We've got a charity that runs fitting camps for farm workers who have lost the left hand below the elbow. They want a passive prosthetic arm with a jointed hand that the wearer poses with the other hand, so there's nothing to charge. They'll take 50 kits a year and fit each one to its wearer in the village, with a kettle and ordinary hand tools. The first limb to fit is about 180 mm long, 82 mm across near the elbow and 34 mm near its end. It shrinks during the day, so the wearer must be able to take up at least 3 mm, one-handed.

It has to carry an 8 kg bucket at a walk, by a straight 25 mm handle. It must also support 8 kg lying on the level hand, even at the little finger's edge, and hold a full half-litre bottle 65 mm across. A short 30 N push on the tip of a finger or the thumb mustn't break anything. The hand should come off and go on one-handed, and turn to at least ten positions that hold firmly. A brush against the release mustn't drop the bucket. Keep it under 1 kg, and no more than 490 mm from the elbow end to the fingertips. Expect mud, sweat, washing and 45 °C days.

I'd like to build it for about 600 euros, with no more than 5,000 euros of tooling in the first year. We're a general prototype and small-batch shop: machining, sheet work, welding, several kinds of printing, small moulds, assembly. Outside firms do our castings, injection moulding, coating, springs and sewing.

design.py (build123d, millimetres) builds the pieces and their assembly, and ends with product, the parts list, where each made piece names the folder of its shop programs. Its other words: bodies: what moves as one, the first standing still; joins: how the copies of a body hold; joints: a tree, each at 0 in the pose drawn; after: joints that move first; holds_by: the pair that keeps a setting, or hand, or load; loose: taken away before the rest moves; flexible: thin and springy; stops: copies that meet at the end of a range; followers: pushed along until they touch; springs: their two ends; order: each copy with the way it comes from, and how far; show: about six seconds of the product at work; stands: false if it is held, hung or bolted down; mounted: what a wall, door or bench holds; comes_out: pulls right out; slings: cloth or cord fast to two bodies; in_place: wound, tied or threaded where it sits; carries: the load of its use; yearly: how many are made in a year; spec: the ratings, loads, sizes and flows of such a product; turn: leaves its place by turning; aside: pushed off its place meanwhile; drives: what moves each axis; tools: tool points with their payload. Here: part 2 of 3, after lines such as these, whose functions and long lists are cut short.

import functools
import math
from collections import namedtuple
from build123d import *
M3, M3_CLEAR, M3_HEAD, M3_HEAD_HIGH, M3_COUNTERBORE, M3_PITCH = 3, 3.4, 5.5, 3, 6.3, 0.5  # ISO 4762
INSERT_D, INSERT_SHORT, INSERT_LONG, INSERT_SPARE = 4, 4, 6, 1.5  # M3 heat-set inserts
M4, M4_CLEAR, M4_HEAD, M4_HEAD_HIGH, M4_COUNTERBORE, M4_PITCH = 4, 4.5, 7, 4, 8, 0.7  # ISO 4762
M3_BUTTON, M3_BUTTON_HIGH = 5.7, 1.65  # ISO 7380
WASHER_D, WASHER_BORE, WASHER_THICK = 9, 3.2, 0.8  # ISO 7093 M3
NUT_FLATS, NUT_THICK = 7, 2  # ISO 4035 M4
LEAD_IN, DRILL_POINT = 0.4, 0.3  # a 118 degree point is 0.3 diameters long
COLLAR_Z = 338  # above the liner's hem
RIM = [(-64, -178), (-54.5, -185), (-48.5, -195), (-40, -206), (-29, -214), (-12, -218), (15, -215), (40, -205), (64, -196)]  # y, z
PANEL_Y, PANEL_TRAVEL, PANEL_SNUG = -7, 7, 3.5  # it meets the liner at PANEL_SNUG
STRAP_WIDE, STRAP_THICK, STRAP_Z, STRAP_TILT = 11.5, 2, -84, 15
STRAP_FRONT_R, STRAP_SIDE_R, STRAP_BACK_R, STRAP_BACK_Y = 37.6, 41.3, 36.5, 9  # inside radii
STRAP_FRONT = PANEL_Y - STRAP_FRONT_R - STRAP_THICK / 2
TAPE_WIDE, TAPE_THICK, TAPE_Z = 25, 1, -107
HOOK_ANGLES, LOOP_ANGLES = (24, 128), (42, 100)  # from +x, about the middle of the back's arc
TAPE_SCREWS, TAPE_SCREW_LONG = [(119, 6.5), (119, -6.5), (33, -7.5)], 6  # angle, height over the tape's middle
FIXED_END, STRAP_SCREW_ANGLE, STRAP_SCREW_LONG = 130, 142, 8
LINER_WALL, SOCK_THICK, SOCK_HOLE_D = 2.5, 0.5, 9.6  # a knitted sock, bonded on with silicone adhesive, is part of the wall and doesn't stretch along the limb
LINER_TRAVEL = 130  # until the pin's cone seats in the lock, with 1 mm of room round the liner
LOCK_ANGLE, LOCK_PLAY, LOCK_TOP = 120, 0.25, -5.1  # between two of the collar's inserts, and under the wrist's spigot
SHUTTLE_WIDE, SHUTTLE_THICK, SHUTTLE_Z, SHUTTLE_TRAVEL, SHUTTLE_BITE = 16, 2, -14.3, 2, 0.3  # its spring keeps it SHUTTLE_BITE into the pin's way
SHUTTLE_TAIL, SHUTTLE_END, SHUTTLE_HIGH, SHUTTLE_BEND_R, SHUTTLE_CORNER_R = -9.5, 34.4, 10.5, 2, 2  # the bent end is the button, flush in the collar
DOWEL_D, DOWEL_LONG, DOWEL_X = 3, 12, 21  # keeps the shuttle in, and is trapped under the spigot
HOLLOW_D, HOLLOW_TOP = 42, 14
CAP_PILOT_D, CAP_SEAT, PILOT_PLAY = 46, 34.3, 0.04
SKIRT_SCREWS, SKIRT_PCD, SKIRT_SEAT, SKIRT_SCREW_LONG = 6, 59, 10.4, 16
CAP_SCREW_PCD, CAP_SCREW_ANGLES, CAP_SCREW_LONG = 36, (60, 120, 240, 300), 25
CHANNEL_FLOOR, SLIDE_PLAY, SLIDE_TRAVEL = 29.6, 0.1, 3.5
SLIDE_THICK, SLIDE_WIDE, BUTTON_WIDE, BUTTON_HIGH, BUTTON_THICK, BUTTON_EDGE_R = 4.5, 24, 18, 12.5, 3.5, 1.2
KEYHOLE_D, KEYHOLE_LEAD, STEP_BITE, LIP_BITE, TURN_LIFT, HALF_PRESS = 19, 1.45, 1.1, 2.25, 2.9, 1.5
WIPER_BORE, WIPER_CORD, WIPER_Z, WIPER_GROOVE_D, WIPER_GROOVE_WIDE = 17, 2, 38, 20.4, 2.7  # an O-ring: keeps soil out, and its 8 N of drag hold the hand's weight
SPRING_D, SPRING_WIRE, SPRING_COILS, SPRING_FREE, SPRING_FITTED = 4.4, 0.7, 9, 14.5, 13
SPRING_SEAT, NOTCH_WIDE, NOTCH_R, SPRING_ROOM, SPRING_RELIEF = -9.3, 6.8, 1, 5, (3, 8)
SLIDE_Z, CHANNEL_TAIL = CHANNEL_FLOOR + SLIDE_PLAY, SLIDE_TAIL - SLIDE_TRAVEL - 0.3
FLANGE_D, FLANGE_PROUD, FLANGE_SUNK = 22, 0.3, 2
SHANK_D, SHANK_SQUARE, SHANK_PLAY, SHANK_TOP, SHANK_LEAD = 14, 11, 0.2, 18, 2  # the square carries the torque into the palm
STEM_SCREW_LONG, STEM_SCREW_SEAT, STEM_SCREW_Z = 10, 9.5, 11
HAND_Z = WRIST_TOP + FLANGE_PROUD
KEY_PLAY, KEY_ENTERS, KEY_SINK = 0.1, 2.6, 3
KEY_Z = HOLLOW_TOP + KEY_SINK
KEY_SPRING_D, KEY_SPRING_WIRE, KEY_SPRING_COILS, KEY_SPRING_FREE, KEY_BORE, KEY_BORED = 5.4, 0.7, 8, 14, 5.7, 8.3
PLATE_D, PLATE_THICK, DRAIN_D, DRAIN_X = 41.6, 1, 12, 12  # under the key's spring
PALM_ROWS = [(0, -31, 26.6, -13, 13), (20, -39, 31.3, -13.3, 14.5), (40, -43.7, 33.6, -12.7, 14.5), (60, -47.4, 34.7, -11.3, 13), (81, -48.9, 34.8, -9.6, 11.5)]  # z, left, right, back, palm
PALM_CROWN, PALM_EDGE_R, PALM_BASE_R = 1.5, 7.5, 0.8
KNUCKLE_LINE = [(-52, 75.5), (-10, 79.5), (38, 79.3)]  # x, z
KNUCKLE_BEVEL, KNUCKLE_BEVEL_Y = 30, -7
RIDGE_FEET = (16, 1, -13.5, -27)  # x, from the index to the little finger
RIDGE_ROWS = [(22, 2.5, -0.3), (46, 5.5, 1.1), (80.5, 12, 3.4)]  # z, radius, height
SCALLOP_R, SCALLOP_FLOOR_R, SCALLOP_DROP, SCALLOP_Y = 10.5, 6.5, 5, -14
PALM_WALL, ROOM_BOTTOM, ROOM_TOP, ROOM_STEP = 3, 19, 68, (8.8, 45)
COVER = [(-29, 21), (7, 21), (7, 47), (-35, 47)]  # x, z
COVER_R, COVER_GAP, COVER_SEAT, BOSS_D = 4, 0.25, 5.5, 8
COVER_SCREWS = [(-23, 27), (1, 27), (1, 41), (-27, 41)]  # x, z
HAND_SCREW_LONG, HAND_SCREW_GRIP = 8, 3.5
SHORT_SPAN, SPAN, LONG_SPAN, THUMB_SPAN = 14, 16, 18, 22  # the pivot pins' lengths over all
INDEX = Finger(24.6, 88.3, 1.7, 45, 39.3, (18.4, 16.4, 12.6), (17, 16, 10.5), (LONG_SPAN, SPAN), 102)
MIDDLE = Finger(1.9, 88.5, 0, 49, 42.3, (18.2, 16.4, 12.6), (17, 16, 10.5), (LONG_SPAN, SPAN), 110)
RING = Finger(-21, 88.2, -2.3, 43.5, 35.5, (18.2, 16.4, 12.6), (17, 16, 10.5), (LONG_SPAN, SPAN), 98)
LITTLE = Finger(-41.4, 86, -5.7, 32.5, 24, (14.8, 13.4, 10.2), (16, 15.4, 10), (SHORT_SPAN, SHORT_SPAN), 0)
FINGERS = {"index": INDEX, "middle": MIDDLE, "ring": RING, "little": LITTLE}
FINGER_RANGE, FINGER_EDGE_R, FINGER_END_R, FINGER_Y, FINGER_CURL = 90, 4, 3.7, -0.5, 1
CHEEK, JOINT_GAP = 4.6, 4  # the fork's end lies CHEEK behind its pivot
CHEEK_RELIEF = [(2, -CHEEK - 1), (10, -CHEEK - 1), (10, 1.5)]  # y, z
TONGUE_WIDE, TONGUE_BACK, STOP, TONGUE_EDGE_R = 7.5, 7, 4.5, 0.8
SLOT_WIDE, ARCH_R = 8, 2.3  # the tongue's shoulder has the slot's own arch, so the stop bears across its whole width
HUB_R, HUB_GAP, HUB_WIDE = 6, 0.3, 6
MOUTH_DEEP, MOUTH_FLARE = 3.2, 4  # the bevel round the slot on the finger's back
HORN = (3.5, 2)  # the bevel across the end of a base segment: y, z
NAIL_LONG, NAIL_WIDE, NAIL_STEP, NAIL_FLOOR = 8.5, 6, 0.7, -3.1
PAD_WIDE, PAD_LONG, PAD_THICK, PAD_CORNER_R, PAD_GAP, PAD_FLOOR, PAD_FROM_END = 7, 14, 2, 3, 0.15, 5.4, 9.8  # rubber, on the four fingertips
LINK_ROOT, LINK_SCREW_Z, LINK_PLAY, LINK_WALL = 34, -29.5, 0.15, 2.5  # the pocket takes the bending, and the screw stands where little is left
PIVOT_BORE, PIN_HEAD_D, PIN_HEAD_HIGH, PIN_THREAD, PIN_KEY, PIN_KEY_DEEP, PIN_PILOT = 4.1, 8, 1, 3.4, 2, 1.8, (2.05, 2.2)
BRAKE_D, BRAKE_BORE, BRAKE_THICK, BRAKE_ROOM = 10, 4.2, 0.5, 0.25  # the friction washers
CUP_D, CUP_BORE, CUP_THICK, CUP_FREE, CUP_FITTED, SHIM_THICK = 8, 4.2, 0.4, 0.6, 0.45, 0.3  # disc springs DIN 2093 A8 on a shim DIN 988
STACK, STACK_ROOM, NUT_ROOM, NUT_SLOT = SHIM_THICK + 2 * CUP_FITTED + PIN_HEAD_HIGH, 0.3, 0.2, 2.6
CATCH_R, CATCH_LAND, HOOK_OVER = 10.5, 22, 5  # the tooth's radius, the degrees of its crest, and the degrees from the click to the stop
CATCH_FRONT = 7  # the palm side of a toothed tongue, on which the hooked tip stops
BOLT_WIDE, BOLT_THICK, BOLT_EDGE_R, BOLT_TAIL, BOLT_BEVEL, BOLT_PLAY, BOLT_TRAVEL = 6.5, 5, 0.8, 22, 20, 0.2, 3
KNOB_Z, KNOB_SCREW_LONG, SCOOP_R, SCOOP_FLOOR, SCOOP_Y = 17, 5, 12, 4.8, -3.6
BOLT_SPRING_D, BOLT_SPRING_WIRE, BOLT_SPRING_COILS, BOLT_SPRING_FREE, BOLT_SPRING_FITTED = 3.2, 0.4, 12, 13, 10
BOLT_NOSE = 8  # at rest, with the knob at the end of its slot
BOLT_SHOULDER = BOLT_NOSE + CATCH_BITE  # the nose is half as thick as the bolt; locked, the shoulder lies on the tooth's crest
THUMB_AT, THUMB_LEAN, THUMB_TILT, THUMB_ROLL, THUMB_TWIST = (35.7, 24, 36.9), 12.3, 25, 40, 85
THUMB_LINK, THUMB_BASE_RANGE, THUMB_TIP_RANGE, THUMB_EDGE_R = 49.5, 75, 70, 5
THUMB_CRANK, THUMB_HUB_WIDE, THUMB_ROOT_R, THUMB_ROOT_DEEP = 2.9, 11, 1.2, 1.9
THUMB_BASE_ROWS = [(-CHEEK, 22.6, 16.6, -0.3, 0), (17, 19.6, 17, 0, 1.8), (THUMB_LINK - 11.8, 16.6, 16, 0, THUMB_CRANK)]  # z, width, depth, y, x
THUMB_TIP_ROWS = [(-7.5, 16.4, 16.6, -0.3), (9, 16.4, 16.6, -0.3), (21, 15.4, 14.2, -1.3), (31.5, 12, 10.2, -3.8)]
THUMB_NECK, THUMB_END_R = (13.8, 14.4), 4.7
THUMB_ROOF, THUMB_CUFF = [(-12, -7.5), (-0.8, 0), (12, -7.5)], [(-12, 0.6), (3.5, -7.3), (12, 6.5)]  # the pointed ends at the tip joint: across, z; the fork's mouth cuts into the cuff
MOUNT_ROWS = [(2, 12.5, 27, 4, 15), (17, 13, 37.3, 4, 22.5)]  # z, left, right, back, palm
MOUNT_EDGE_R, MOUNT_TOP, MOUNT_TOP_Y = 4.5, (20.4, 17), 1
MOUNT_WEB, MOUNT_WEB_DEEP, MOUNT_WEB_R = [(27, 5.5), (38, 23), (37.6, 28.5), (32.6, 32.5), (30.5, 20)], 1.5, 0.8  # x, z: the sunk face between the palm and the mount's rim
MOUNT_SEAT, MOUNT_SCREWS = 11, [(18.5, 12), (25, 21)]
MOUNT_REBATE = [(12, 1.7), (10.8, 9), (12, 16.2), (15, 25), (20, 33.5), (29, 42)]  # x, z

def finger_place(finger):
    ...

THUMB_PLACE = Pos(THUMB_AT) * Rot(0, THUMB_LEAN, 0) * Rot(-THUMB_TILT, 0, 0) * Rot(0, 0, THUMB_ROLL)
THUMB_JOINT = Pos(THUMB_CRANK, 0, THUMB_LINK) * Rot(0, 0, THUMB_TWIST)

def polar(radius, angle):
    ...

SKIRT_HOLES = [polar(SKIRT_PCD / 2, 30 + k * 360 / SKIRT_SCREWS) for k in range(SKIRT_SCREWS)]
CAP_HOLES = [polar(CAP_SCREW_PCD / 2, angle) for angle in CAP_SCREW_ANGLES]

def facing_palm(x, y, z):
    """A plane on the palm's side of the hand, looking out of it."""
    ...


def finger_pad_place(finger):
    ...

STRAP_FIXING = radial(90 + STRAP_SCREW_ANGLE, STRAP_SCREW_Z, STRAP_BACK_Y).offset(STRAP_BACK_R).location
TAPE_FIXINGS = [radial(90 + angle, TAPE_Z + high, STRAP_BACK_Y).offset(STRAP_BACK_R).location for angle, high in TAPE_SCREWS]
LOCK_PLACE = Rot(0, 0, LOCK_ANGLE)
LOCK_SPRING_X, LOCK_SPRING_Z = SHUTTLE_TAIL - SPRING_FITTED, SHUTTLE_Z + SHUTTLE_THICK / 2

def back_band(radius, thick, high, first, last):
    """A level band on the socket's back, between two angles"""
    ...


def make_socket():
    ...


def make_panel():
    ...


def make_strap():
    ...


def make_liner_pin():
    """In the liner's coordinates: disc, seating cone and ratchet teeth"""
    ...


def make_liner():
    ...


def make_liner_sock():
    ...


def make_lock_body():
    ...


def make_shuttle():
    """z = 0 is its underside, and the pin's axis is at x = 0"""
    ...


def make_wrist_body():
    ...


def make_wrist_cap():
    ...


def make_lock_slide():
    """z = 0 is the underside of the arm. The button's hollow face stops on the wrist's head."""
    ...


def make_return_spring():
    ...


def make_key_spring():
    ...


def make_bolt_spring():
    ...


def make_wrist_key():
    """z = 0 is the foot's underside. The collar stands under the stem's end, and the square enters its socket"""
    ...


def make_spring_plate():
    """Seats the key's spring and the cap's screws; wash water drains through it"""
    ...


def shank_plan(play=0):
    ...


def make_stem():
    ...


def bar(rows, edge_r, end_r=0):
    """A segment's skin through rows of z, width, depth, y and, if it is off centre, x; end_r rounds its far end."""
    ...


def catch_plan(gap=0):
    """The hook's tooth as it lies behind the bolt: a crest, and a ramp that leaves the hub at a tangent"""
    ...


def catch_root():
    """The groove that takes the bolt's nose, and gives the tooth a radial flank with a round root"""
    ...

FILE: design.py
@functools.cache
def tongue(root, hook=0):
    """The link that stands in a fork, with a seat for a friction washer in each flank. Its shoulder and its flank meet the fork's roof at the two ends of the travel."""
    tooth, groove, seat = catch_plan(), catch_root(), BRAKE_D / 2 + BRAKE_ROOM
    with BuildPart() as link:
        with BuildSketch(Plane.YZ):
            Circle(HUB_R)
            Rectangle(2 * HUB_R, root, align=(Align.CENTER, Align.MAX))
        extrude(amount=TONGUE_WIDE / 2, both=True)
        fillet(link.edges().filter_by(Axis.Z).group_by(Axis.Y)[0], TONGUE_EDGE_R)
        with BuildSketch(Plane.XZ):
            with Locations((0, STOP)):
                RectangleRounded(SLOT_WIDE, 2 * root, ARCH_R, align=(Align.CENTER, Align.MAX))
                Rectangle(TONGUE_WIDE, root + STOP, align=(Align.CENTER, Align.MAX), mode=Mode.INTERSECT)
        extrude(amount=TONGUE_BACK)
        if hook:
            with BuildSketch(Plane.YZ):
                add(tooth, rotation=-hook)
                Rectangle(CATCH_FRONT, root, align=(Align.MIN, Align.MAX))
            extrude(amount=TONGUE_WIDE / 2, both=True)
            with BuildSketch(Plane.YZ):
                add(groove, rotation=-hook)
            extrude(amount=TONGUE_WIDE / 2, both=True, mode=Mode.SUBTRACT)
        with BuildSketch(Plane.YZ.offset(HUB_WIDE / 2), Plane.YZ.offset(-HUB_WIDE / 2 - 1)):
            Circle(seat)
            Rectangle(2 * seat, CATCH_R, align=(Align.CENTER, Align.MIN))
        extrude(amount=1, mode=Mode.SUBTRACT)
        with Locations(Plane.YZ):
            Hole(PIVOT_BORE / 2)
    return link.part


@functools.cache
def fork(span, travel=FINGER_RANGE, hub=HUB_WIDE, hooded=False, blind=False, toothed=False):
    """What a fork leaves out: the slot round the hub, arched and bevelled at the back or else hooded, less a boss for each friction washer;
    the pin's bore; a pocket for its head and springs, and one for its nut, which slides in under the skin of a blind cheek."""
    sweep, floor = catch_plan(HUB_GAP), span / 2 - STACK
    with BuildPart() as room:
        with BuildSketch(Plane.YZ):
            Circle(HUB_R + HUB_GAP)
            Rectangle(2 * (HUB_R + HUB_GAP), SPAN, align=(Align.CENTER, Align.MAX))
            with Locations(Rot(0, 0, travel - 90) * Pos(0, CATCH_FRONT if toothed else HUB_R)):
                Rectangle(SPAN, 24, align=(Align.MIN, Align.MAX))
            if toothed:
                add(sweep, rotation=HOOK_OVER)
        extrude(amount=(hub + SLOT_WIDE - HUB_WIDE) / 2, both=True)
        if not hooded:
            for y, flare in [(0, 0), (-TONGUE_BACK, 0), (-TONGUE_BACK - MOUTH_DEEP, MOUTH_FLARE)]:
                with BuildSketch(Plane.XZ.offset(-y)):
                    with Locations((0, STOP + flare)):
                        RectangleRounded(SLOT_WIDE + 1.6 * flare, 24, ARCH_R + flare, align=(Align.CENTER, Align.MAX))
            loft(ruled=True)
        with BuildSketch(Plane.YZ.offset(hub / 2 + BRAKE_THICK), Plane.YZ.offset(-hub / 2 - BRAKE_THICK - 1)):
            Circle(BRAKE_D / 2)
        extrude(amount=1, mode=Mode.SUBTRACT)
        with Locations(Plane.YZ):
            Cylinder(PIVOT_BORE / 2, 2 * floor)
        with BuildSketch(Plane.YZ.offset(floor)):
            Circle((CUP_D + STACK_ROOM) / 2)
            Rectangle(CUP_D + STACK_ROOM, SPAN, align=(Align.CENTER, Align.MAX))
        extrude(amount=2 * STACK)
        with BuildSketch(Plane.YZ.offset(-floor)):
            RegularPolygon((NUT_FLATS + NUT_ROOM) / 2, 6, major_radius=False, rotation=30 * blind)
            if blind:
                Rectangle(NUT_FLATS + NUT_ROOM, SPAN, align=(Align.CENTER, Align.MAX))
        extrude(amount=-NUT_SLOT if blind else -2 * STACK)
    return room.part


def tip_travel(finger):
    return finger.hook + HOOK_OVER if finger.hook else FINGER_RANGE


def bolt_room():
    """What a locking tip leaves out: the bolt's round-cornered pocket, the spring's bore, and a scoop and a slot for the knob, which stops the bolt"""
    first, last = KNOB_Z + (M3_COUNTERBORE - M3_HEAD) / 2, KNOB_Z + BOLT_TRAVEL
    middle = (first + last) / 2
    with BuildPart() as room:
        with BuildSketch(Plane.XY.offset(STOP)):
            RectangleRounded(BOLT_WIDE + 2 * BOLT_PLAY, BOLT_THICK + 2 * BOLT_PLAY, BOLT_EDGE_R + BOLT_PLAY)
        extrude(amount=BOLT_TAIL + BOLT_TRAVEL - STOP)
        with Locations((0, 0, STOP)):
            Cylinder(BOLT_SPRING_D / 2 + BOLT_PLAY, BOLT_TAIL + BOLT_SPRING_FITTED - STOP, align=(Align.CENTER, Align.CENTER, Align.MIN))
        with BuildSketch(Plane.YZ.offset(BOLT_WIDE / 2)):
            with Locations((0, middle)):
                SlotCenterToCenter(last - first, M3_COUNTERBORE, rotation=90)
        extrude(amount=SPAN / 2)
        with Locations(facing_palm(SCOOP_FLOOR + SCOOP_R, SCOOP_Y, middle)):
            Cylinder(SCOOP_R, SPAN, align=(Align.CENTER, Align.CENTER, Align.MIN))
    return room.part


def pad_plan(gap=0):
    with BuildSketch() as plan:
        RectangleRounded(PAD_WIDE + 2 * gap, PAD_LONG + 2 * gap, PAD_CORNER_R + gap)
    return plan.sketch


def finger_base(finger):
    top = finger.link - CHEEK - JOINT_GAP
    (wide, narrow, _), (deep, shallow, _) = finger.widths, finger.depths
    skin = bar([(-CHEEK, wide, deep, FINGER_Y), (top / 2, (wide + narrow) / 2, deep, FINGER_Y), (top, narrow, shallow, FINGER_Y)], FINGER_EDGE_R)
    link, room, back = tongue(CHEEK + JOINT_GAP + 4, finger.hook), fork(finger.spans[0]), FINGER_Y - shallow / 2
    with BuildPart() as base:
        add(skin)
        with BuildSketch(Plane.YZ):
            Polygon(*CHEEK_RELIEF, align=None)
            Polygon((back + 2 * HORN[0], top + HORN[1]), (back - HORN[0], top + HORN[1]), (back - HORN[0], top - 2 * HORN[1]), align=None)
            if finger.hook:  # room for the hooked tip
                with Locations(Pos(0, finger.link) * Rot(0, 0, -tip_travel(finger)) * Pos(shallow / 2, 0)):
                    Rectangle(shallow, finger.tip, align=(Align.MAX, Align.MIN))
        extrude(amount=wide, both=True, mode=Mode.SUBTRACT)
        add(room, mode=Mode.SUBTRACT)
        with Locations((0, 0, finger.link)):
            add(link)
    return base.part


def finger_tip(finger):
    (_, wide, narrow), (_, deep, shallow) = finger.widths, finger.depths
    rows = [(-CHEEK, wide, deep, FINGER_Y), (finger.tip / 2, (wide + narrow) / 2 + 0.2, deep - 1.8, FINGER_Y / 2), (finger.tip, narrow, shallow, FINGER_CURL)]
    skin, seat, pocket = bar(rows, FINGER_EDGE_R, FINGER_END_R), pad_plan(PAD_GAP), bolt_room()
    room = fork(finger.spans[1], tip_travel(finger), toothed=finger.hook > 0)
    with BuildPart() as tip:
        add(skin)
        with BuildSketch(Plane.YZ):
            Polygon(*CHEEK_RELIEF, align=None)
        extrude(amount=wide, both=True, mode=Mode.SUBTRACT)
        add(room, mode=Mode.SUBTRACT)
        if finger.hook:
            add(pocket, mode=Mode.SUBTRACT)
        with BuildSketch(finger_pad_place(finger)):
            add(seat)
        extrude(amount=2 * PAD_THICK, mode=Mode.SUBTRACT)
    return tip.part


def make_index_base():
    return finger_base(INDEX)


def make_middle_base():
    return finger_base(MIDDLE)


def make_ring_base():
    return finger_base(RING)


def make_little_base():
    return finger_base(LITTLE)


def make_index_tip():
    return finger_tip(INDEX)


def make_middle_tip():
    return finger_tip(MIDDLE)


def make_ring_tip():
    return finger_tip(RING)


def make_little_tip():
    """Its end is stepped down round a raised nail."""
    plain, start, deep = finger_tip(LITTLE), LITTLE.tip - NAIL_LONG, LITTLE.depths[2]
    with BuildPart() as tip:
        add(plain)
        with BuildSketch(Plane.XZ.offset(-NAIL_FLOOR)):
            with Locations((0, start)):
                Rectangle(LITTLE.widths[0], 2 * NAIL_LONG, align=(Align.CENTER, Align.MIN))
            with Locations((0, start + NAIL_STEP)):
                RectangleRounded(NAIL_WIDE, 2 * NAIL_LONG, 1, align=(Align.CENTER, Align.MIN), mode=Mode.SUBTRACT)
        extrude(amount=deep, mode=Mode.SUBTRACT)
    return tip.part


def make_knuckle_link():
    """Plugs into the palm with its finger already on it, so that each pivot can be reached."""
    plain = tongue(LINK_ROOT)
    with BuildPart() as link:
        add(plain)
        chamfer(link.faces().sort_by(Axis.Z)[0].edges(), LEAD_IN)
        with Locations(facing_palm(0, HUB_R, LINK_SCREW_Z)):
            Hole(INSERT_D / 2, INSERT_SHORT + INSERT_SPARE)
    return link.part


THUMB_FACE = Plane.XZ.rotated((0, 0, -THUMB_ROLL))  # toward the back of the hand


def make_thumb_base():
    top, neck_top = THUMB_BASE_ROWS[-1][0], THUMB_LINK - CHEEK - JOINT_GAP
    skin, room, link = bar(THUMB_BASE_ROWS, THUMB_EDGE_R), fork(THUMB_SPAN, hub=THUMB_HUB_WIDE, hooded=True), tongue(CHEEK + JOINT_GAP + 3)
    heel = Vector(CHEEK * math.tan(math.radians(THUMB_BASE_RANGE / 2)), -CHEEK)
    slope = Vector(polar(1, THUMB_BASE_RANGE))
    with BuildPart() as base:
        add(skin)
        with BuildSketch(Pos(THUMB_CRANK, 0, 0) * Location(THUMB_FACE)):
            roof = [(x, top + z - 0.3) for x, z in THUMB_ROOF]
            Polygon(*roof, (roof[-1][0], THUMB_LINK), (roof[0][0], THUMB_LINK), align=None)
        extrude(amount=SPAN, both=True, mode=Mode.SUBTRACT)
        with BuildSketch(Plane((THUMB_CRANK, 0, neck_top))):
            RectangleRounded(*THUMB_NECK, THUMB_EDGE_R - 1, rotation=THUMB_TWIST)
        extrude(amount=-top / 2)
        # The fork's end stands on the mount, and this slope meets it at the other end of the travel
        with BuildSketch(Plane.YZ):
            Polygon(heel - slope, heel - slope + Vector(SPAN, 0), heel + slope * SPAN, align=None)
        extrude(amount=SPAN, both=True, mode=Mode.SUBTRACT)
        add(room, mode=Mode.SUBTRACT)
        with Locations(THUMB_JOINT):
            add(link)
    return base.part


def make_thumb_tip():
    skin, room = bar(THUMB_TIP_ROWS, THUMB_EDGE_R, THUMB_END_R), fork(SHORT_SPAN, THUMB_TIP_RANGE, blind=True)
    under = THUMB_TIP_ROWS[0][0] - 1
    with BuildPart() as tip:
        add(skin)
        with BuildSketch(Plane.YZ):
            Polygon((THUMB_CUFF[0][0], under), (THUMB_CUFF[-1][0], under), *THUMB_CUFF[::-1], align=None)
        extrude(amount=SPAN, both=True, mode=Mode.SUBTRACT)
        add(room, mode=Mode.SUBTRACT)
    return tip.part


def thumb_root():
    """The thumb's tongue on its foot"""
    with BuildPart() as root:
        with BuildSketch(Plane.YZ):
            Circle(HUB_R)
            Rectangle(2 * HUB_R, CHEEK + JOINT_GAP, align=(Align.CENTER, Align.MAX))
        extrude(amount=THUMB_HUB_WIDE / 2, both=True)
        with Locations((0, 0, -CHEEK)):
            Box(THUMB_HUB_WIDE + 2 * THUMB_ROOT_R, 2 * HUB_R, JOINT_GAP, align=(Align.CENTER, Align.CENTER, Align.MAX))
    return root.part


def make_thumb_mount():
    """The ball of the thumb, in the palm's coordinates. It is screwed into a rebate with the thumb already on it."""
    link = THUMB_PLACE * thumb_root()
    with BuildPart() as mount:
        for z, left, right, back, front in MOUNT_ROWS:
            with BuildSketch(Plane(((left + right) / 2, (back + front) / 2, z))):
                RectangleRounded(right - left, front - back, MOUNT_EDGE_R)
        with BuildSketch(THUMB_PLACE * Pos(0, MOUNT_TOP_Y, -CHEEK)):
            RectangleRounded(*MOUNT_TOP, MOUNT_EDGE_R)
        loft()
        split(bisect_by=facing_palm(0, MOUNT_SEAT, 0))
        with BuildSketch(Plane.XZ.offset(-MOUNT_SEAT - MOUNT_WEB_DEEP)) as web:
            Polygon(*MOUNT_WEB, align=None)
            fillet(web.vertices(), MOUNT_WEB_R)
        extrude(amount=MOUNT_SEAT, mode=Mode.SUBTRACT)
        with Locations(THUMB_PLACE * Location(Plane.YZ)):
            Cylinder(HUB_R + HUB_GAP / 2, 2 * SPAN, mode=Mode.SUBTRACT)
        add(link)
        # A round groove blends each flank of the tongue into the mount
        with BuildSketch(THUMB_PLACE * Location(Plane.XZ)):
            with Locations((0, -CHEEK)):
                with GridLocations(THUMB_HUB_WIDE + 2 * THUMB_ROOT_R, 0, 2, 1):
                    SlotOverall(2 * THUMB_ROOT_DEEP, 2 * THUMB_ROOT_R, rotation=90)
        extrude(amount=MOUNT_TOP[1], both=True, mode=Mode.SUBTRACT)
        with Locations(THUMB_PLACE * Location(Plane.YZ)):
            Cylinder(PIVOT_BORE / 2, SPAN, mode=Mode.SUBTRACT)
        with Locations(*[facing_palm(x, MOUNT_SEAT + HAND_SCREW_GRIP, z) for x, z in MOUNT_SCREWS]):
            Hole(M3_CLEAR / 2, HAND_SCREW_GRIP + 1)
            Cylinder(M3_COUNTERBORE / 2, THUMB_AT[1], align=(Align.CENTER, Align.CENTER, Align.MIN), mode=Mode.SUBTRACT)
    return mount.part


def pivot_pin(span):
    """z = 0 is the head's underside. The shank is plain where the hub turns on it, and threaded at its end."""
    long, shank, head, (pilot, deep) = span - PIN_HEAD_HIGH, M4 / 2, PIN_HEAD_D / 2, PIN_PILOT
    with BuildPart() as pin:
        with BuildSketch(Plane.XZ):
            Polygon((0, -long), (shank - LEAD_IN, -long), (shank, LEAD_IN - long), (shank, 0), (head, 0), (head, PIN_HEAD_HIGH), (pilot / 2, PIN_HEAD_HIGH),
                    (pilot / 2, PIN_HEAD_HIGH - deep), (0, PIN_HEAD_HIGH - deep - DRILL_POINT * pilot), align=None)
        revolve(axis=Axis.Z)
        with BuildSketch(Plane.XY.offset(PIN_HEAD_HIGH)):
            RegularPolygon(PIN_KEY / 2, 6, major_radius=False)
        extrude(amount=-PIN_KEY_DEEP, mode=Mode.SUBTRACT)
    return pin.part


def make_pivot_pin():
    return pivot_pin(SPAN)


def make_short_pivot_pin():
    return pivot_pin(SHORT_SPAN)


def make_long_pivot_pin():
    return pivot_pin(LONG_SPAN)


def make_thumb_pivot_pin():
    return pivot_pin(THUMB_SPAN)


def make_hook_bolt():
    """In the fingertip's coordinates"""
    half, rise = BOLT_THICK / 2, BOLT_THICK / 2 * math.tan(math.radians(BOLT_BEVEL))
    with BuildPart() as bolt:
        with BuildSketch(Plane.YZ):
            Polygon((-half, BOLT_SHOULDER), (0, BOLT_SHOULDER), (0, BOLT_NOSE), (half, BOLT_NOSE + rise), (half, BOLT_TAIL), (-half, BOLT_TAIL), align=None)
            with Locations((0, KNOB_Z)):
                Circle(M3 / 2, mode=Mode.SUBTRACT)
        extrude(amount=BOLT_WIDE / 2, both=True)
        with BuildSketch():
            RectangleRounded(BOLT_WIDE, BOLT_THICK, BOLT_EDGE_R)
        extrude(amount=BOLT_TAIL, mode=Mode.INTERSECT)
    return bolt.part


def make_finger_pad():
    plan = pad_plan()
    with BuildPart() as pad:
        extrude(plan, amount=PAD_THICK)
    return pad.part


# ---- Palm
@functools.cache
def palm_form(wall=0):
    """The palm's skin, or the room inside its wall: crowned at the back, flat in the hand."""
    with BuildPart() as form:
        for z, left, right, back, front in PALM_ROWS:
            left, right, back, front = left + wall, right - wall, back + wall, front - wall
            with BuildSketch(Plane.XY.offset(z)) as section:
                with BuildLine():
                    ThreePointArc((left, back + PALM_CROWN), ((left + right) / 2, back), (right, back + PALM_CROWN))
                    Polyline((right, back + PALM_CROWN), (right, front), (left, front), (left, back + PALM_CROWN))
                make_face()
                fillet(section.vertices(), PALM_EDGE_R - wall)
        loft()
    return form.part


def cover_plan(gap=0):
    with BuildSketch() as plan:
        Polygon(*COVER, align=None)
        fillet(plan.vertices(), COVER_R)
        if gap:
            offset(amount=gap)
    return plan.sketch


def palm_room():
    """The hollow between the base and the knuckles. It spares the screw bosses, the links' pockets and the thumb's seat."""
    inside = palm_form(PALM_WALL)
    with BuildPart() as room:
        with BuildSketch(Plane.XZ):
            left, right = PALM_ROWS[-1][1:3]
            Polygon((left, ROOM_BOTTOM), (ROOM_STEP[0], ROOM_BOTTOM), ROOM_STEP, (right, ROOM_STEP[1]), (right, COVER[-1][1]), (INDEX.x, COVER[-1][1]), (INDEX.x, ROOM_TOP),
                    (LITTLE.x, ROOM_TOP), (LITTLE.x, COVER[-1][1]), (left, COVER[-1][1]), align=None)
            with Locations(*COVER_SCREWS):
                Circle(BOSS_D / 2, mode=Mode.SUBTRACT)
            with Locations(*[Pos(finger.x, finger.z) * Rot(0, 0, -finger.lean) for finger in FINGERS.values()]):
                Rectangle(TONGUE_WIDE + 2 * (LINK_PLAY + LINK_WALL), LINK_ROOT + LINK_WALL, align=(Align.CENTER, Align.MAX), mode=Mode.SUBTRACT)
        extrude(amount=ROOM_BOTTOM, both=True)
        add(inside, mode=Mode.INTERSECT)
    return room.part


def ridge(foot, knuckle):
    """A tendon that runs from a knuckle and fades toward the wrist."""
    with BuildPart() as tendon:
        for z, radius, height in RIDGE_ROWS:
            x = foot + (knuckle - foot) * (z - RIDGE_ROWS[0][0]) / (RIDGE_ROWS[-1][0] - RIDGE_ROWS[0][0])
            _, left, right, back, _ = min(PALM_ROWS, key=lambda row: abs(row[0] - z))
            crown = PALM_CROWN * ((2 * x - left - right) / (right - left)) ** 2
            with BuildSketch(Plane((x, back + crown - height + radius, z))):
                Circle(radius)
        loft()
        split(bisect_by=Plane.XZ.offset(PALM_EDGE_R))
    return tendon.part

def make_palm():
    ridges = [ridge(foot, finger.x) for foot, finger in zip(RIDGE_FEET, FINGERS.values())]
    skin, room, opening, seat, reach = palm_form(), palm_room(), cover_plan(COVER_GAP), shank_plan(SHANK_PLAY), 20
    with BuildPart() as palm:
        add(skin)
        fillet(palm.faces().sort_by(Axis.Z)[0].edges(), PALM_BASE_R)
        add(ridges)
        with BuildSketch(Plane.XZ.offset(-KNUCKLE_BEVEL_Y)) as knuckles:
            with BuildLine():
                ThreePointArc(*KNUCKLE_LINE)
                Polyline(KNUCKLE_LINE[-1], (KNUCKLE_LINE[-1][0], MIDDLE.z), (KNUCKLE_LINE[0][0], MIDDLE.z), KNUCKLE_LINE[0])
            make_face()
        extrude(amount=reach, dir=(0, 1, 0), mode=Mode.SUBTRACT)
        extrude(knuckles.sketch, amount=reach, dir=(0, *polar(1, 180 + KNUCKLE_BEVEL)), mode=Mode.SUBTRACT)
        # At each knuckle a scallop, the link's pocket and its screw
        for finger in FINGERS.values():
            place = finger_place(finger)
            with Locations(place * Pos(0, 1 - TONGUE_BACK, -SCALLOP_DROP) * Rot(90, 0, 0)):
                Cone(SCALLOP_FLOOR_R, SCALLOP_R + 1, 1 - TONGUE_BACK - SCALLOP_Y, align=(Align.CENTER, Align.CENTER, Align.MIN), mode=Mode.SUBTRACT)
            with Locations(place * Pos(0, HUB_R, -LINK_ROOT)):
                Box(TONGUE_WIDE + 2 * LINK_PLAY, TONGUE_BACK + HUB_R + LINK_PLAY, LINK_ROOT, align=(Align.CENTER, Align.MAX, Align.MIN), mode=Mode.SUBTRACT)
            with Locations(place * Location(facing_palm(0, HUB_R + HAND_SCREW_GRIP, LINK_SCREW_Z))):
                Hole(M3_CLEAR / 2, HAND_SCREW_GRIP + 1)
                Cylinder(M3_COUNTERBORE / 2, reach, align=(Align.CENTER, Align.CENTER, Align.MIN), mode=Mode.SUBTRACT)
        # Hollow, cover opening and the thumb's rebate
        add(room, mode=Mode.SUBTRACT)
        with BuildSketch(Plane.XZ.offset(-COVER_SEAT)):
            add(opening)
        extrude(amount=reach, dir=(0, 1, 0), mode=Mode.SUBTRACT)
        with BuildSketch(Plane.XZ.offset(-MOUNT_SEAT)):
            with BuildLine():
                Spline(*MOUNT_REBATE)
                Polyline(MOUNT_REBATE[-1], (THUMB_AT[0], MOUNT_REBATE[-1][1]), (THUMB_AT[0], MOUNT_REBATE[0][1]), MOUNT_REBATE[0])
            make_face()
        extrude(amount=reach, dir=(0, 1, 0), mode=Mode.SUBTRACT)
        with Locations(*[facing_palm(x, COVER_SEAT, z) for x, z in COVER_SCREWS], *[facing_palm(x, MOUNT_SEAT, z) for x, z in MOUNT_SCREWS]):
            Hole(INSERT_D / 2, INSERT_SHORT + INSERT_SPARE)
        # Seats for the stem and its screw
        Cylinder(FLANGE_D / 2 + SHANK_PLAY, FLANGE_SUNK, align=(Align.CENTER, Align.CENTER, Align.MIN), mode=Mode.SUBTRACT)
        extrude(seat, amount=ROOM_BOTTOM + 0.5, mode=Mode.SUBTRACT)
        with Locations(facing_palm(0, reach, STEM_SCREW_Z)):
            CounterBoreHole(M4_CLEAR / 2, M4_COUNTERBORE / 2, reach - STEM_SCREW_SEAT, reach)
    return palm.part


def make_palm_cover():
    skin, room, plan = palm_form(), palm_room(), cover_plan()
    with BuildPart() as cover:
        with BuildSketch(Plane.XZ.offset(-COVER_SEAT)):
            add(plan)
        extrude(amount=ROOM_BOTTOM, dir=(0, 1, 0))
        add(skin, mode=Mode.INTERSECT)
        add(room, mode=Mode.SUBTRACT)
        with Locations(*[facing_palm(x, COVER_SEAT + HAND_SCREW_GRIP, z) for x, z in COVER_SCREWS]):
            Hole(M3_CLEAR / 2, HAND_SCREW_GRIP + 1)
            Cylinder(M3_COUNTERBORE / 2, ROOM_BOTTOM, align=(Align.CENTER, Align.CENTER, Align.MIN), mode=Mode.SUBTRACT)
    return cover.part


# ---- Bought parts
def cap_screw(length, d=M3, head=M3_HEAD, high=M3_HEAD_HIGH, key=2.5):
    with BuildPart() as screw:
        Cylinder(head / 2, high, align=(Align.CENTER, Align.CENTER, Align.MIN))
        chamfer(screw.edges().sort_by(Axis.Z)[-1], 0.25)
        Cylinder(d / 2, length, align=(Align.CENTER, Align.CENTER, Align.MAX))
        with BuildSketch(Plane.XY.offset(high)):
            RegularPolygon(key / 2, 6, major_radius=False)
        extrude(amount=-high / 2, mode=Mode.SUBTRACT)
    return screw.part


def button_screw(length):
    with BuildPart() as screw:
        with BuildSketch(Plane.XZ):
            with BuildLine():
                RadiusArc((M3_BUTTON / 2, 0.25), (1.2, M3_BUTTON_HIGH), -M3)
                Polyline((1.2, M3_BUTTON_HIGH), (0, M3_BUTTON_HIGH), (0, -length), (M3 / 2, -length), (M3 / 2, 0), (M3_BUTTON / 2, 0), (M3_BUTTON / 2, 0.25))
            make_face()
        revolve(axis=Axis.Z)
        with BuildSketch(Plane.XY.offset(M3_BUTTON_HIGH)):
            RegularPolygon(1, 6, major_radius=False)
        extrude(amount=-1.1, mode=Mode.SUBTRACT)
    return screw.part


def make_skirt_screw():
    return button_screw(SKIRT_SCREW_LONG)


def make_strap_screw():
    return button_screw(STRAP_SCREW_LONG)


def make_tape_screw():
    return button_screw(TAPE_SCREW_LONG)


def make_bolt_knob():
    return cap_screw(KNOB_SCREW_LONG)


def make_cap_screw():
    return cap_screw(CAP_SCREW_LONG)


def make_hand_screw():
    return cap_screw(HAND_SCREW_LONG)


def make_stem_screw():
    return cap_screw(STEM_SCREW_LONG, M4, M4_HEAD, M4_HEAD_HIGH, key=3)


def heat_set_insert(length):
    with BuildPart() as insert:
        Cylinder(INSERT_D / 2, length, align=(Align.CENTER, Align.CENTER, Align.MAX))
        Hole(M3 / 2)
    return insert.part


def make_insert():
    return heat_set_insert(INSERT_SHORT)


def make_collar_insert():
    return heat_set_insert(INSERT_LONG)


def flat_washer(outer, bore, thick):
    with BuildPart() as washer:
        Cylinder(outer / 2, thick, align=(Align.CENTER, Align.CENTER, Align.MIN))
        Hole(bore / 2)
    return washer.part


def make_strap_washer():
    return flat_washer(WASHER_D, WASHER_BORE, WASHER_THICK)


def make_friction_washer():
    return flat_washer(BRAKE_D, BRAKE_BORE, BRAKE_THICK)


def make_shim():
    return flat_washer(CUP_D, PIVOT_BORE, SHIM_THICK)


def make_disc_spring():
    """Unloaded, with its outer edge on z = 0."""
    with BuildPart() as disc:
        with BuildSketch(Plane.XZ):
            Polygon((CUP_D / 2, 0), (CUP_D / 2, CUP_THICK), (CUP_BORE / 2, CUP_FREE), (CUP_BORE / 2, CUP_FREE - CUP_THICK), align=None)
        revolve(axis=Axis.Z)
    return disc.part


def make_pivot_nut():
    with BuildPart() as nut:
        with BuildSketch():
            RegularPolygon(NUT_FLATS / 2, 6, major_radius=False)
            Circle(M4 / 2, mode=Mode.SUBTRACT)
        extrude(amount=NUT_THICK)
    return nut.part


def make_shuttle_dowel():
    with BuildPart() as dowel:
        Cylinder(DOWEL_D / 2, DOWEL_LONG, align=(Align.CENTER, Align.CENTER, Align.MIN))
        chamfer(dowel.edges().filter_by(GeomType.CIRCLE), DOWEL_D / 10)
    return dowel.part


def make_wiper_ring():
    with BuildPart() as ring:
        Torus((WIPER_BORE + WIPER_CORD) / 2, WIPER_CORD / 2)
    return ring.part


def make_hook_tape():
    band = back_band(STRAP_BACK_R, TAPE_THICK, TAPE_WIDE, *HOOK_ANGLES)
    with BuildPart() as tape:
        add(band)
        with Locations(*TAPE_FIXINGS):
            Cylinder(M3_CLEAR / 2, 4 * TAPE_THICK, mode=Mode.SUBTRACT)
    return tape.part


def make_loop_tape():
    return back_band(STRAP_BACK_R + TAPE_THICK, TAPE_THICK, TAPE_WIDE, *LOOP_ANGLES)


# ---- Assembly: hand, wrist and socket closed up, the liner part-way in
SOCKET = Pos(0, 0, COLLAR_Z)
WRIST = SOCKET
HAND = WRIST * Pos(0, 0, HAND_Z)
KNUCKLES = [HAND * finger_place(finger) for finger in FINGERS.values()]
THUMB = HAND * THUMB_PLACE
LOCK = SOCKET * LOCK_PLACE
Pivot = namedtuple("Pivot", "name place span travel on hub blind", defaults=(HUB_WIDE, False))
PIVOTS = [Pivot(f"{name} {part}", knuckle * Pos(0, 0, z), span, travel, on) for (name, finger), knuckle in zip(FINGERS.items(), KNUCKLES)
          for part, z, span, travel, on in (("base", 0, finger.spans[0], FINGER_RANGE, "hand"), ("tip", finger.link, finger.spans[1], tip_travel(finger), f"{name} base"))]
PIVOTS += [Pivot("thumb base", THUMB, THUMB_SPAN, THUMB_BASE_RANGE, "hand", hub=THUMB_HUB_WIDE),
           Pivot("thumb tip", THUMB * THUMB_JOINT, SHORT_SPAN, THUMB_TIP_RANGE, "thumb base", blind=True)]
AT = {pivot.name: pivot.place for pivot in PIVOTS}
ACROSS = Rot(0, 90, 0)
PADS = {f"{name} tip": AT[f"{name} tip"] * finger_pad_place(finger) for name, finger in FINGERS.items()}
HAND_FIXINGS = ([knuckle * Location(facing_palm(0, HUB_R, LINK_SCREW_Z)) for knuckle in KNUCKLES]
                + [HAND * Location(facing_palm(x, MOUNT_SEAT, z)) for x, z in MOUNT_SCREWS]
                + [HAND * Location(facing_palm(x, COVER_SEAT, z)) for x, z in COVER_SCREWS])
SPRING_Z = CHANNEL_FLOOR + SPRING_D / 2 + SLIDE_PLAY
HOOKS = {name: AT[f"{name} tip"] for name, finger in FINGERS.items() if finger.hook}
OVER = Rot(180, 0, 0)


def on_pin(pivot, x):
    """A place on a pivot's axis, with z toward the pin's head."""
    return pivot.place * Location(Plane.YZ.offset(x))


def pin_places(span):
    return [on_pin(p, span / 2 - PIN_HEAD_HIGH) for p in PIVOTS if p.span == span]


if __name__ == "__main__":
    link, pad, bolt, knob, bolt_spring, spring = make_knuckle_link(), make_finger_pad(), make_hook_bolt(), make_bolt_knob(), make_bolt_spring(), make_return_spring()
    pin, short_pin, long_pin, thumb_pin = make_pivot_pin(), make_short_pivot_pin(), make_long_pivot_pin(), make_thumb_pivot_pin()
    brake, shim, cup, nut, washer, tape_screw = make_friction_washer(), make_shim(), make_disc_spring(), make_pivot_nut(), make_strap_washer(), make_tape_screw()
    insert, collar_insert, hand_screw, skirt_screw, long_screw = make_insert(), make_collar_insert(), make_hand_screw(), make_skirt_screw(), make_cap_screw()
    assembly = Compound(children=[
        SOCKET * make_socket(),  # Socket-1
        Location() * make_liner(),  # Liner-1
        Location() * make_liner_sock(),  # Liner sock-1
        Location() * make_liner_pin(),  # Liner pin-1
        LOCK * make_lock_body(),  # Lock body-1
        LOCK * Pos(0, 0, SHUTTLE_Z) * make_shuttle(),  # Shuttle-1
        LOCK * Pos(DOWEL_X, 0, LOCK_TOP - DOWEL_LONG) * make_shuttle_dowel(),  # Shuttle dowel-1
        SOCKET * Pos(0, PANEL_Y, 0) * make_panel(),  # Panel-1
        SOCKET * make_strap(),  # Strap-1
        SOCKET * make_hook_tape(),  # Hook tape-1
        SOCKET * make_loop_tape(),  # Loop tape-1
        SOCKET * STRAP_FIXING * Pos(0, 0, STRAP_THICK) * washer,  # Strap washer-1
        *[SOCKET * place * Pos(0, 0, TAPE_THICK) * washer for place in TAPE_FIXINGS],  # Strap washer
        *[SOCKET * place * Pos(0, 0, TAPE_THICK + WASHER_THICK) * tape_screw for place in TAPE_FIXINGS],  # Tape screw
        SOCKET * STRAP_FIXING * Pos(0, 0, STRAP_THICK + WASHER_THICK) * make_strap_screw(),  # Strap screw-1
        *[SOCKET * place * collar_insert for place in [*[Pos(x, y, 0) for x, y in SKIRT_HOLES], STRAP_FIXING]],  # Collar insert
        WRIST * make_wrist_body(),  # Wrist body-1
        WRIST * make_wrist_cap(),  # Wrist cap-1
        WRIST * Pos(0, 0, WIPER_Z) * make_wiper_ring(),  # Wiper ring-1
        WRIST * Pos(0, 0, KEY_Z) * make_wrist_key(),  # Wrist key-1
        WRIST * Pos(0, 0, HOLLOW_TOP) * make_key_spring(),  # Key spring-1
        WRIST * Pos(0, 0, HOLLOW_TOP - PLATE_THICK) * make_spring_plate(),  # Spring plate-1
        WRIST * Pos(0, 0, SLIDE_Z) * make_lock_slide(),  # Lock slide-1
        WRIST * Pos(SPRING_SEAT - SPRING_FITTED, 0, SPRING_Z) * ACROSS * spring,  # Return spring-1
        LOCK * Pos(LOCK_SPRING_X, 0, LOCK_SPRING_Z) * ACROSS * spring,  # Return spring-2
        *[WRIST * Pos(x, y, SKIRT_SEAT) * skirt_screw for x, y in SKIRT_HOLES],  # Skirt screw
        *[WRIST * Pos(x, y, HOLLOW_TOP - PLATE_THICK) * OVER * long_screw for x, y in CAP_HOLES],  # Cap screw
        HAND * make_palm(),  # Palm-1
        HAND * make_palm_cover(),  # Palm cover-1
        HAND * make_stem(),  # Stem-1
        HAND * Location(facing_palm(0, STEM_SCREW_SEAT, STEM_SCREW_Z)) * make_stem_screw(),  # Stem screw-1
        *[place * insert for place in HAND_FIXINGS + [WRIST * Pos(x, y, CAP_SEAT) * OVER for x, y in CAP_HOLES] + [SOCKET * place for place in TAPE_FIXINGS]],  # Insert
        *[place * Pos(0, 0, HAND_SCREW_GRIP) * hand_screw for place in HAND_FIXINGS],  # Hand screw
        *[knuckle * link for knuckle in KNUCKLES],  # Knuckle link
        AT["index base"] * make_index_base(),  # Index base-1
        AT["index tip"] * make_index_tip(),  # Index tip-1
        AT["middle base"] * make_middle_base(),  # Middle base-1
        AT["middle tip"] * make_middle_tip(),  # Middle tip-1
        AT["ring base"] * make_ring_base(),  # Ring base-1
        AT["ring tip"] * make_ring_tip(),  # Ring tip-1
        AT["little base"] * make_little_base(),  # Little base-1
        AT["little tip"] * make_little_tip(),  # Little tip-1
        HAND * make_thumb_mount(),  # Thumb mount-1
        AT["thumb base"] * make_thumb_base(),  # Thumb base-1
        AT["thumb tip"] * make_thumb_tip(),  # Thumb tip-1
        *[place * pin for place in pin_places(SPAN)],  # Pivot pin
        *[place * short_pin for place in pin_places(SHORT_SPAN)],  # Short pivot pin
        *[place * long_pin for place in pin_places(LONG_SPAN)],  # Long pivot pin
        *[place * thumb_pin for place in pin_places(THUMB_SPAN)],  # Thumb pivot pin
        *[on_pin(p, x) * brake for p in PIVOTS for x in (p.hub / 2, -p.hub / 2 - BRAKE_THICK)],  # Friction washer
        *[on_pin(p, p.span / 2 - STACK) * shim for p in PIVOTS],  # Shim
        *[on_pin(p, p.span / 2 - PIN_HEAD_HIGH - CUP_FITTED) * side * Pos(0, 0, -CUP_FREE) * cup for p in PIVOTS for side in (Location(), OVER)],  # Disc spring
        *[on_pin(p, STACK - p.span / 2 - NUT_THICK) * Rot(0, 0, 30 * p.blind) * nut for p in PIVOTS],  # Pivot nut
        *[place * bolt for place in HOOKS.values()],  # Hook bolt
        *[place * Pos(BOLT_WIDE / 2, 0, KNOB_Z) * ACROSS * knob for place in HOOKS.values()],  # Bolt knob
        *[place * Pos(0, 0, BOLT_TAIL) * bolt_spring for place in HOOKS.values()],  # Bolt spring
        *[place * pad for place in PADS.values()],  # Finger pad
    ])


# ---- Product
def made(name, material, finish, **more):
    return {name: {"folder": name.lower().replace(" ", "_"), "material": material, "finish": finish, **more}}


def copies(name, first, last):
    return [f"{name}-{k}" for k in range(first, last + 1)]


def point(place, *at):
    return [round(v, 4) for v in (place * Pos(*at or (0, 0, 0))).position]


def way(place, *toward):
    return [round(v, 6) for v in (place * Pos(*toward)).position - place.position]


def put(names, toward, travel):
    return {"put": [names] if isinstance(names, str) else names, "from": toward, "travel": travel}


UP, DOWN, PALM_SIDE, FRONT = [0, 0, 1], [0, 0, -1], [0, 1, 0], [0, -1, 0]
BLACK, IVORY, VIOLET = "#17191a plastic", "#dde5d2 plastic", "#6062d6 plastic"
SEGMENT = {p.name: f"{p.name.capitalize()}-1" for p in PIVOTS}
TONGUE = {p.name: SEGMENT.get(p.on) for p in PIVOTS} | {f"{name} base": f"Knuckle link-{k}" for k, name in enumerate(FINGERS, 1)} | {"thumb base": "Thumb mount-1"}
PIN_SPANS = {"Short pivot pin": SHORT_SPAN, "Pivot pin": SPAN, "Long pivot pin": LONG_SPAN, "Thumb pivot pin": THUMB_SPAN}
PIN = {p.name: f"{name}-{k}" for name, span in PIN_SPANS.items() for k, p in enumerate([q for q in PIVOTS if q.span == span], 1)}
BRAKES, CUPS = [{p.name: copies(name, 2 * k - 1, 2 * k) for k, p in enumerate(PIVOTS, 1)} for name in ("Friction washer", "Disc spring")]
SHIM, NUT = [{p.name: f"{name}-{k}" for k, p in enumerate(PIVOTS, 1)} for name in ("Shim", "Pivot nut")]
BOLT, KNOB, BOLT_SPRING = [{digit: f"{name}-{k}" for k, digit in enumerate(HOOKS, 1)} for name in ("Hook bolt", "Bolt knob", "Bolt spring")]
PAD = {name: f"Finger pad-{k}" for k, name in enumerate(PADS, 1)}
FINGERTIPS = [SEGMENT[f"{name} tip"] for name in FINGERS]


def riding_on(body):
    """The friction washers, the pad and the bolt's spring that go with a body."""
    return ([washer for p in PIVOTS if p.on == body for washer in BRAKES[p.name]] + [PAD[name] for name in PAD if name == body]
            + [BOLT_SPRING[name] for name in HOOKS if f"{name} tip" == body])


def digit_steps(digit):
    """At each joint the washers are laid in the tongue, the fork goes over them, and the pin is screwed through its springs into the nut. A locking tip gets its bolt first."""
    steps, tip = [], f"{digit} tip"
    for p in [p for p in PIVOTS if p.name.startswith(digit)]:
        head, far, out, back = [way(p.place, *toward) for toward in ((1, 0, 0), (-1, 0, 0), (0, 0, 1), (0, 0, -1))]
        fitted = [put(NUT[p.name], back if p.blind else far, 12)]
        if p.name == tip and digit in HOOKS:
            fitted += [put(BOLT_SPRING[digit], back, 40), put(BOLT[digit], back, 30), put(KNOB[digit], head, 15)]
        steps += [put(BRAKES[p.name][0], head, 5), put(BRAKES[p.name][1], far, 5), {"group": p.name, "steps": [{"put": [SEGMENT[p.name]]}, *fitted]}, put(f"@{p.name}", out, 20),
                  *[put(name, head, 25) for name in (SHIM[p.name], *CUPS[p.name], PIN[p.name])]]
    return steps + [put(PAD[name], way(PADS[name], 0, 0, 1), 5) for name in PAD if name == tip]


def grip(base, tip, thumb_base, thumb_tip):
    return {f"{name} {part}": angle for name in FINGERS for part, angle in (("base", base), ("tip", tip))} | {"thumb base": thumb_base, "thumb tip": thumb_tip}


product = {
    "name": "Below-elbow prosthesis",
    "yearly": 50,
    "pieces": {
        # Socket and panel are softened in water above 80 C and shaped over a plaster copy of the limb in its liner; the collar stays out of the water
        **made("Socket", "PETG", IVORY),
        **made("Panel", "PETG", IVORY),
        **made("Strap", "fabric", "#3c4547 plastic"),  # polyester webbing coated with TPU
        **made("Liner", "silicone", VIOLET),
        **made("Liner pin", "stainless steel 303", "stainless steel"),
        **made("Lock body", "PA12", IVORY),
        **made("Shuttle", "stainless steel 304", "stainless steel"),
        **made("Wrist body", "acetal (POM)", BLACK),
        **made("Wrist cap", "acetal (POM)", BLACK),
        **made("Lock slide", "aluminium 6061-T6", "#a0262e anodised"),
        **made("Return spring", "stainless steel 304", "stainless steel"),  # 7 N at rest; 23 N with the wrist's button in, 16 N with the shuttle in
        **made("Wrist key", "brass C360", "brass"),
        **made("Key spring", "stainless steel 304", "stainless steel"),  # 7 N with the key on its stop
        **made("Spring plate", "stainless steel 304", "stainless steel"),
        **made("Stem", "stainless steel 303", "blackened steel",
               threads=[{"male": False, "d": M4, "pitch": M4_PITCH, "from": [0, SHANK_SQUARE / 2, STEM_SCREW_Z], "to": [0, -SHANK_SQUARE / 2, STEM_SCREW_Z]}]),
        **made("Palm", "PA12", BLACK),
        **made("Palm cover", "PA12", BLACK),
        **made("Knuckle link", "PA12", BLACK),
        **made("Thumb mount", "PA12", BLACK),
        **{name: piece for p in PIVOTS for name, piece in made(p.name.capitalize(), "PA12", BLACK).items()},
        **{name: piece for title, span in PIN_SPANS.items() for name, piece in made(title, "stainless steel 303", "blackened steel", threads=[
            {"male": True, "d": M4, "pitch": M4_PITCH, "from": [0, 0, PIN_HEAD_HIGH - span], "to": [0, 0, PIN_HEAD_HIGH - span + PIN_THREAD]}]).items()},
        **made("Hook bolt", "aluminium 6061-T6", "black anodised"),
        **made("Bolt spring", "stainless steel 304", "stainless steel"),  # 2.5 N at rest, 5 N drawn back
        **made("Finger pad", "rubber NBR", "black rubber"),  # 60 Shore A
        "Liner sock": {"bought": f"knitted nylon stump sock, closed end, {SOCK_THICK} thick, cut to length", "material": "fabric", "finish": VIOLET, "grams": 9},
        "Shuttle dowel": {"bought": f"ISO2338 {DOWEL_D}x{DOWEL_LONG}", "material": "stainless steel", "finish": "stainless steel"},
        "Wiper ring": {"bought": f"ORING {WIPER_BORE}x{WIPER_CORD}", "material": "rubber NBR", "finish": "black rubber"},
        "Friction washer": {"bought": f"polyurethane friction washer {BRAKE_BORE} x {BRAKE_D} x {BRAKE_THICK}, 90 Shore A", "material": "TPU", "finish": "black rubber", "grams": 0.04},
        "Shim": {"bought": f"shim ring {M4} x {CUP_D} x {SHIM_THICK}, stainless, DIN 988", "material": "stainless steel", "finish": "blackened steel", "grams": 0.09},
        "Disc spring": {"bought": f"disc spring DIN 2093 A, {CUP_D} x {CUP_BORE} x {CUP_THICK}, stainless, 195 N", "material": "stainless spring steel 301",
                        "finish": "blackened steel", "grams": 0.11, "flexible": True},
        "Pivot nut": {"bought": "ISO4035 M4", "material": "stainless steel", "finish": "blackened steel"},
        "Bolt knob": {"bought": f"ISO4762 M3x{KNOB_SCREW_LONG}", "material": "stainless steel", "finish": "blackened steel"},
        "Tape screw": {"bought": f"ISO7380 M3x{TAPE_SCREW_LONG}", "material": "stainless steel", "finish": "stainless steel"},
        "Skirt screw": {"bought": f"ISO7380 M3x{SKIRT_SCREW_LONG}", "material": "stainless steel", "finish": "blackened steel"},
        "Cap screw": {"bought": f"ISO4762 M3x{CAP_SCREW_LONG}", "material": "stainless steel", "finish": "stainless steel"},
        "Hand screw": {"bought": f"ISO4762 M3x{HAND_SCREW_LONG}", "material": "stainless steel", "finish": "blackened steel"},
        "Insert": {"bought": f"INSERT M3x{INSERT_SHORT}"},
        "Collar insert": {"bought": f"INSERT M3x{INSERT_LONG}"},
        "Stem screw": {"bought": f"ISO4762 M4x{STEM_SCREW_LONG}", "material": "stainless steel", "finish": "blackened steel"},
        "Strap screw": {"bought": f"ISO7380 M3x{STRAP_SCREW_LONG}", "material": "stainless steel", "finish": "stainless steel"},
        "Strap washer": {"bought": "large or penny washer ISO7093 M3, 9 x 0.8, stainless", "material": "stainless steel", "finish": "stainless steel", "grams": 0.35},
        "Hook tape": {"bought": f"hook tape {TAPE_WIDE} mm, self-adhesive, cut to length", "material": "fabric", "finish": "black fabric", "grams": 0.6},
        "Loop tape": {"bought": f"loop tape {TAPE_WIDE} mm, sew-on, cut to length", "material": "fabric", "finish": "black fabric", "grams": 0.4},
    },
    "bodies": {
        "socket": ["Socket-1"],
        "liner": ["Liner-1", "Liner sock-1", "Liner pin-1"],
        "shuttle": ["Shuttle-1"],
        "panel": ["Panel-1"],
        "release": ["Lock slide-1"],
        "key": ["Wrist key-1"],
        "hand": ["Palm-1", "Palm cover-1", "Stem-1", "Stem screw-1", "Thumb mount-1", *copies("Knuckle link", 1, 4), *copies("Insert", 1, 10),
                 *copies("Hand screw", 1, 10), *riding_on("hand")],
        **{p.name: [SEGMENT[p.name], PIN[p.name], NUT[p.name], SHIM[p.name], *CUPS[p.name], *riding_on(p.name)] for p in PIVOTS},
        **{f"{name} bolt": [BOLT[name], KNOB[name]] for name in HOOKS},
    },
    "joins": [
        ["Hook tape-1", "Socket-1", "glue"], ["Loop tape-1", "Strap-1", "sew"],
        ["Liner-1", "Liner pin-1", "overmould"], ["Liner-1", "Liner sock-1", "glue"],  # with RTV silicone
        *[[PAD[name], SEGMENT[name], "glue"] for name in PAD],
        *[[name, "Socket-1", "press"] for name in copies("Collar insert", 1, SKIRT_SCREWS + 1) + copies("Insert", 15, 17)],
        *[[f"Insert-{k}", f"Knuckle link-{k}", "press"] for k in range(1, 5)],
        *[[name, "Palm-1", "press"] for name in copies("Insert", 5, 10)],
        *[[name, "Wrist cap-1", "press"] for name in copies("Insert", 11, 14)],
    ],
    "joints": [
        {"name": "liner", "type": "slide", "on": "socket", "moves": "liner", "at": point(SOCKET, 0, 0, RIM[2][1]), "axis": DOWN, "range": [-LINER_TRAVEL, 140],
         "after": {"shuttle": SHUTTLE_TRAVEL}, "loose": True},
        {"name": "shuttle", "type": "slide", "on": "socket", "moves": "shuttle", "at": point(LOCK, 0, 0, LOCK_SPRING_Z), "axis": way(LOCK, -1, 0, 0), "range": [0, SHUTTLE_TRAVEL]},
        {"name": "panel", "type": "slide", "on": "socket", "moves": "panel", "at": point(SOCKET, 0, STRAP_FRONT, STRAP_Z), "axis": PALM_SIDE,
         "range": [0, PANEL_TRAVEL], "holds_by": ["Strap-1", "Panel-1"]},  # it floats on the strap, and the limb pushes it out against it
        {"name": "release", "type": "slide", "on": "socket", "moves": "release", "at": point(WRIST, 0, 0, SLIDE_Z + SLIDE_THICK / 2), "axis": [-1, 0, 0],
         "range": [0, SLIDE_TRAVEL]},
        # To turn the hand: press the button lightly, lift the hand to the slide's lip, let go, turn it and push it home
        {"name": "wrist", "type": "turn-slide", "on": "socket", "moves": "hand", "at": point(WRIST, 0, 0, CAP_SEAT), "axis": UP,
         "range": {"slide": [0, 38], "turn": [-180, 180]}, "after": {"release": SLIDE_TRAVEL, "wrist.slide": TURN_LIFT}, "comes_out": True,
         "holds_by": ["Lock slide-1", "Stem-1"]},
        {"name": "key", "type": "slide", "on": "socket", "moves": "key", "at": point(WRIST, 0, 0, KEY_Z), "axis": UP, "range": [-KEY_SINK, 0]},
        *[{"name": p.name, "type": "hinge", "on": p.on, "moves": p.name, "at": point(p.place), "axis": way(p.place, -1, 0, 0), "range": [0, p.travel],
           "holds_by": [BRAKES[p.name][0], SEGMENT[p.name]]} for p in PIVOTS],
        *[{"name": f"{name} bolt", "type": "slide", "on": f"{name} tip", "moves": f"{name} bolt", "at": point(place, 0, 0, KNOB_Z), "axis": way(place, 0, 0, 1),
           "range": [0, BOLT_TRAVEL]} for name, place in HOOKS.items()],
    ],
    "stops": [
        {"joint": "liner", "at": -LINER_TRAVEL, "between": ["Liner pin-1", "Lock body-1"]},
        {"joint": "shuttle", "at": 0, "between": ["Shuttle-1", "Shuttle dowel-1"]},
        {"joint": "shuttle", "at": SHUTTLE_TRAVEL, "between": ["Shuttle-1", "Lock body-1"]},
        {"joint": "panel", "at": 0, "between": ["Panel-1", "Strap-1"]},
        {"joint": "panel", "at": PANEL_TRAVEL, "between": ["Panel-1", "Socket-1"]},
        *[{"joint": "release", "at": at, "between": ["Lock slide-1", "Wrist body-1"]} for at in (0, SLIDE_TRAVEL)],
        {"joint": "wrist.slide", "at": 0, "between": ["Stem-1", "Wrist cap-1"]},
        {"joint": "key", "at": -KEY_SINK, "between": ["Wrist key-1", "Spring plate-1"]},
        {"joint": "key", "at": 0, "between": ["Wrist key-1", "Wrist body-1"]},
        *[{"joint": p.name, "at": at, "between": [SEGMENT[p.name], TONGUE[p.name]]} for p in PIVOTS for at in (0, p.travel)],
        *[{"joint": f"{name} bolt", "at": at, "between": [part[name], SEGMENT[f"{name} tip"]]} for name in HOOKS for at, part in ((0, KNOB), (BOLT_TRAVEL, BOLT))],
    ],
    "followers": [{"joint": "key", "between": ["Wrist key-1", "Stem-1"], "toward": 1},
                  *[{"joint": f"{name} bolt", "between": [BOLT[name], SEGMENT[f"{name} base"]], "toward": -1} for name in HOOKS]],
    "springs": [{"copy": "Return spring-1", "from": ["socket", point(WRIST, SPRING_SEAT - SPRING_FITTED, 0, SPRING_Z)], "to": ["release", point(WRIST, SPRING_SEAT, 0, SPRING_Z)]},
                {"copy": "Key spring-1", "from": ["socket", point(WRIST, 0, 0, HOLLOW_TOP)], "to": ["key", point(WRIST, 0, 0, KEY_Z + KEY_BORED)]},
                {"copy": "Return spring-2", "from": ["socket", point(LOCK, LOCK_SPRING_X, 0, LOCK_SPRING_Z)], "to": ["shuttle", point(LOCK, SHUTTLE_TAIL, 0, LOCK_SPRING_Z)]},
                *[{"copy": BOLT_SPRING[name], "from": [f"{name} bolt", point(place, 0, 0, BOLT_TAIL)], "to": [f"{name} tip", point(place, 0, 0, BOLT_TAIL + BOLT_SPRING_FITTED)]}
                  for name, place in HOOKS.items()]],
    "slings": [["Strap-1", "socket", "panel"]],  # both its ends are fast to the socket, and it runs free through the panel's guide
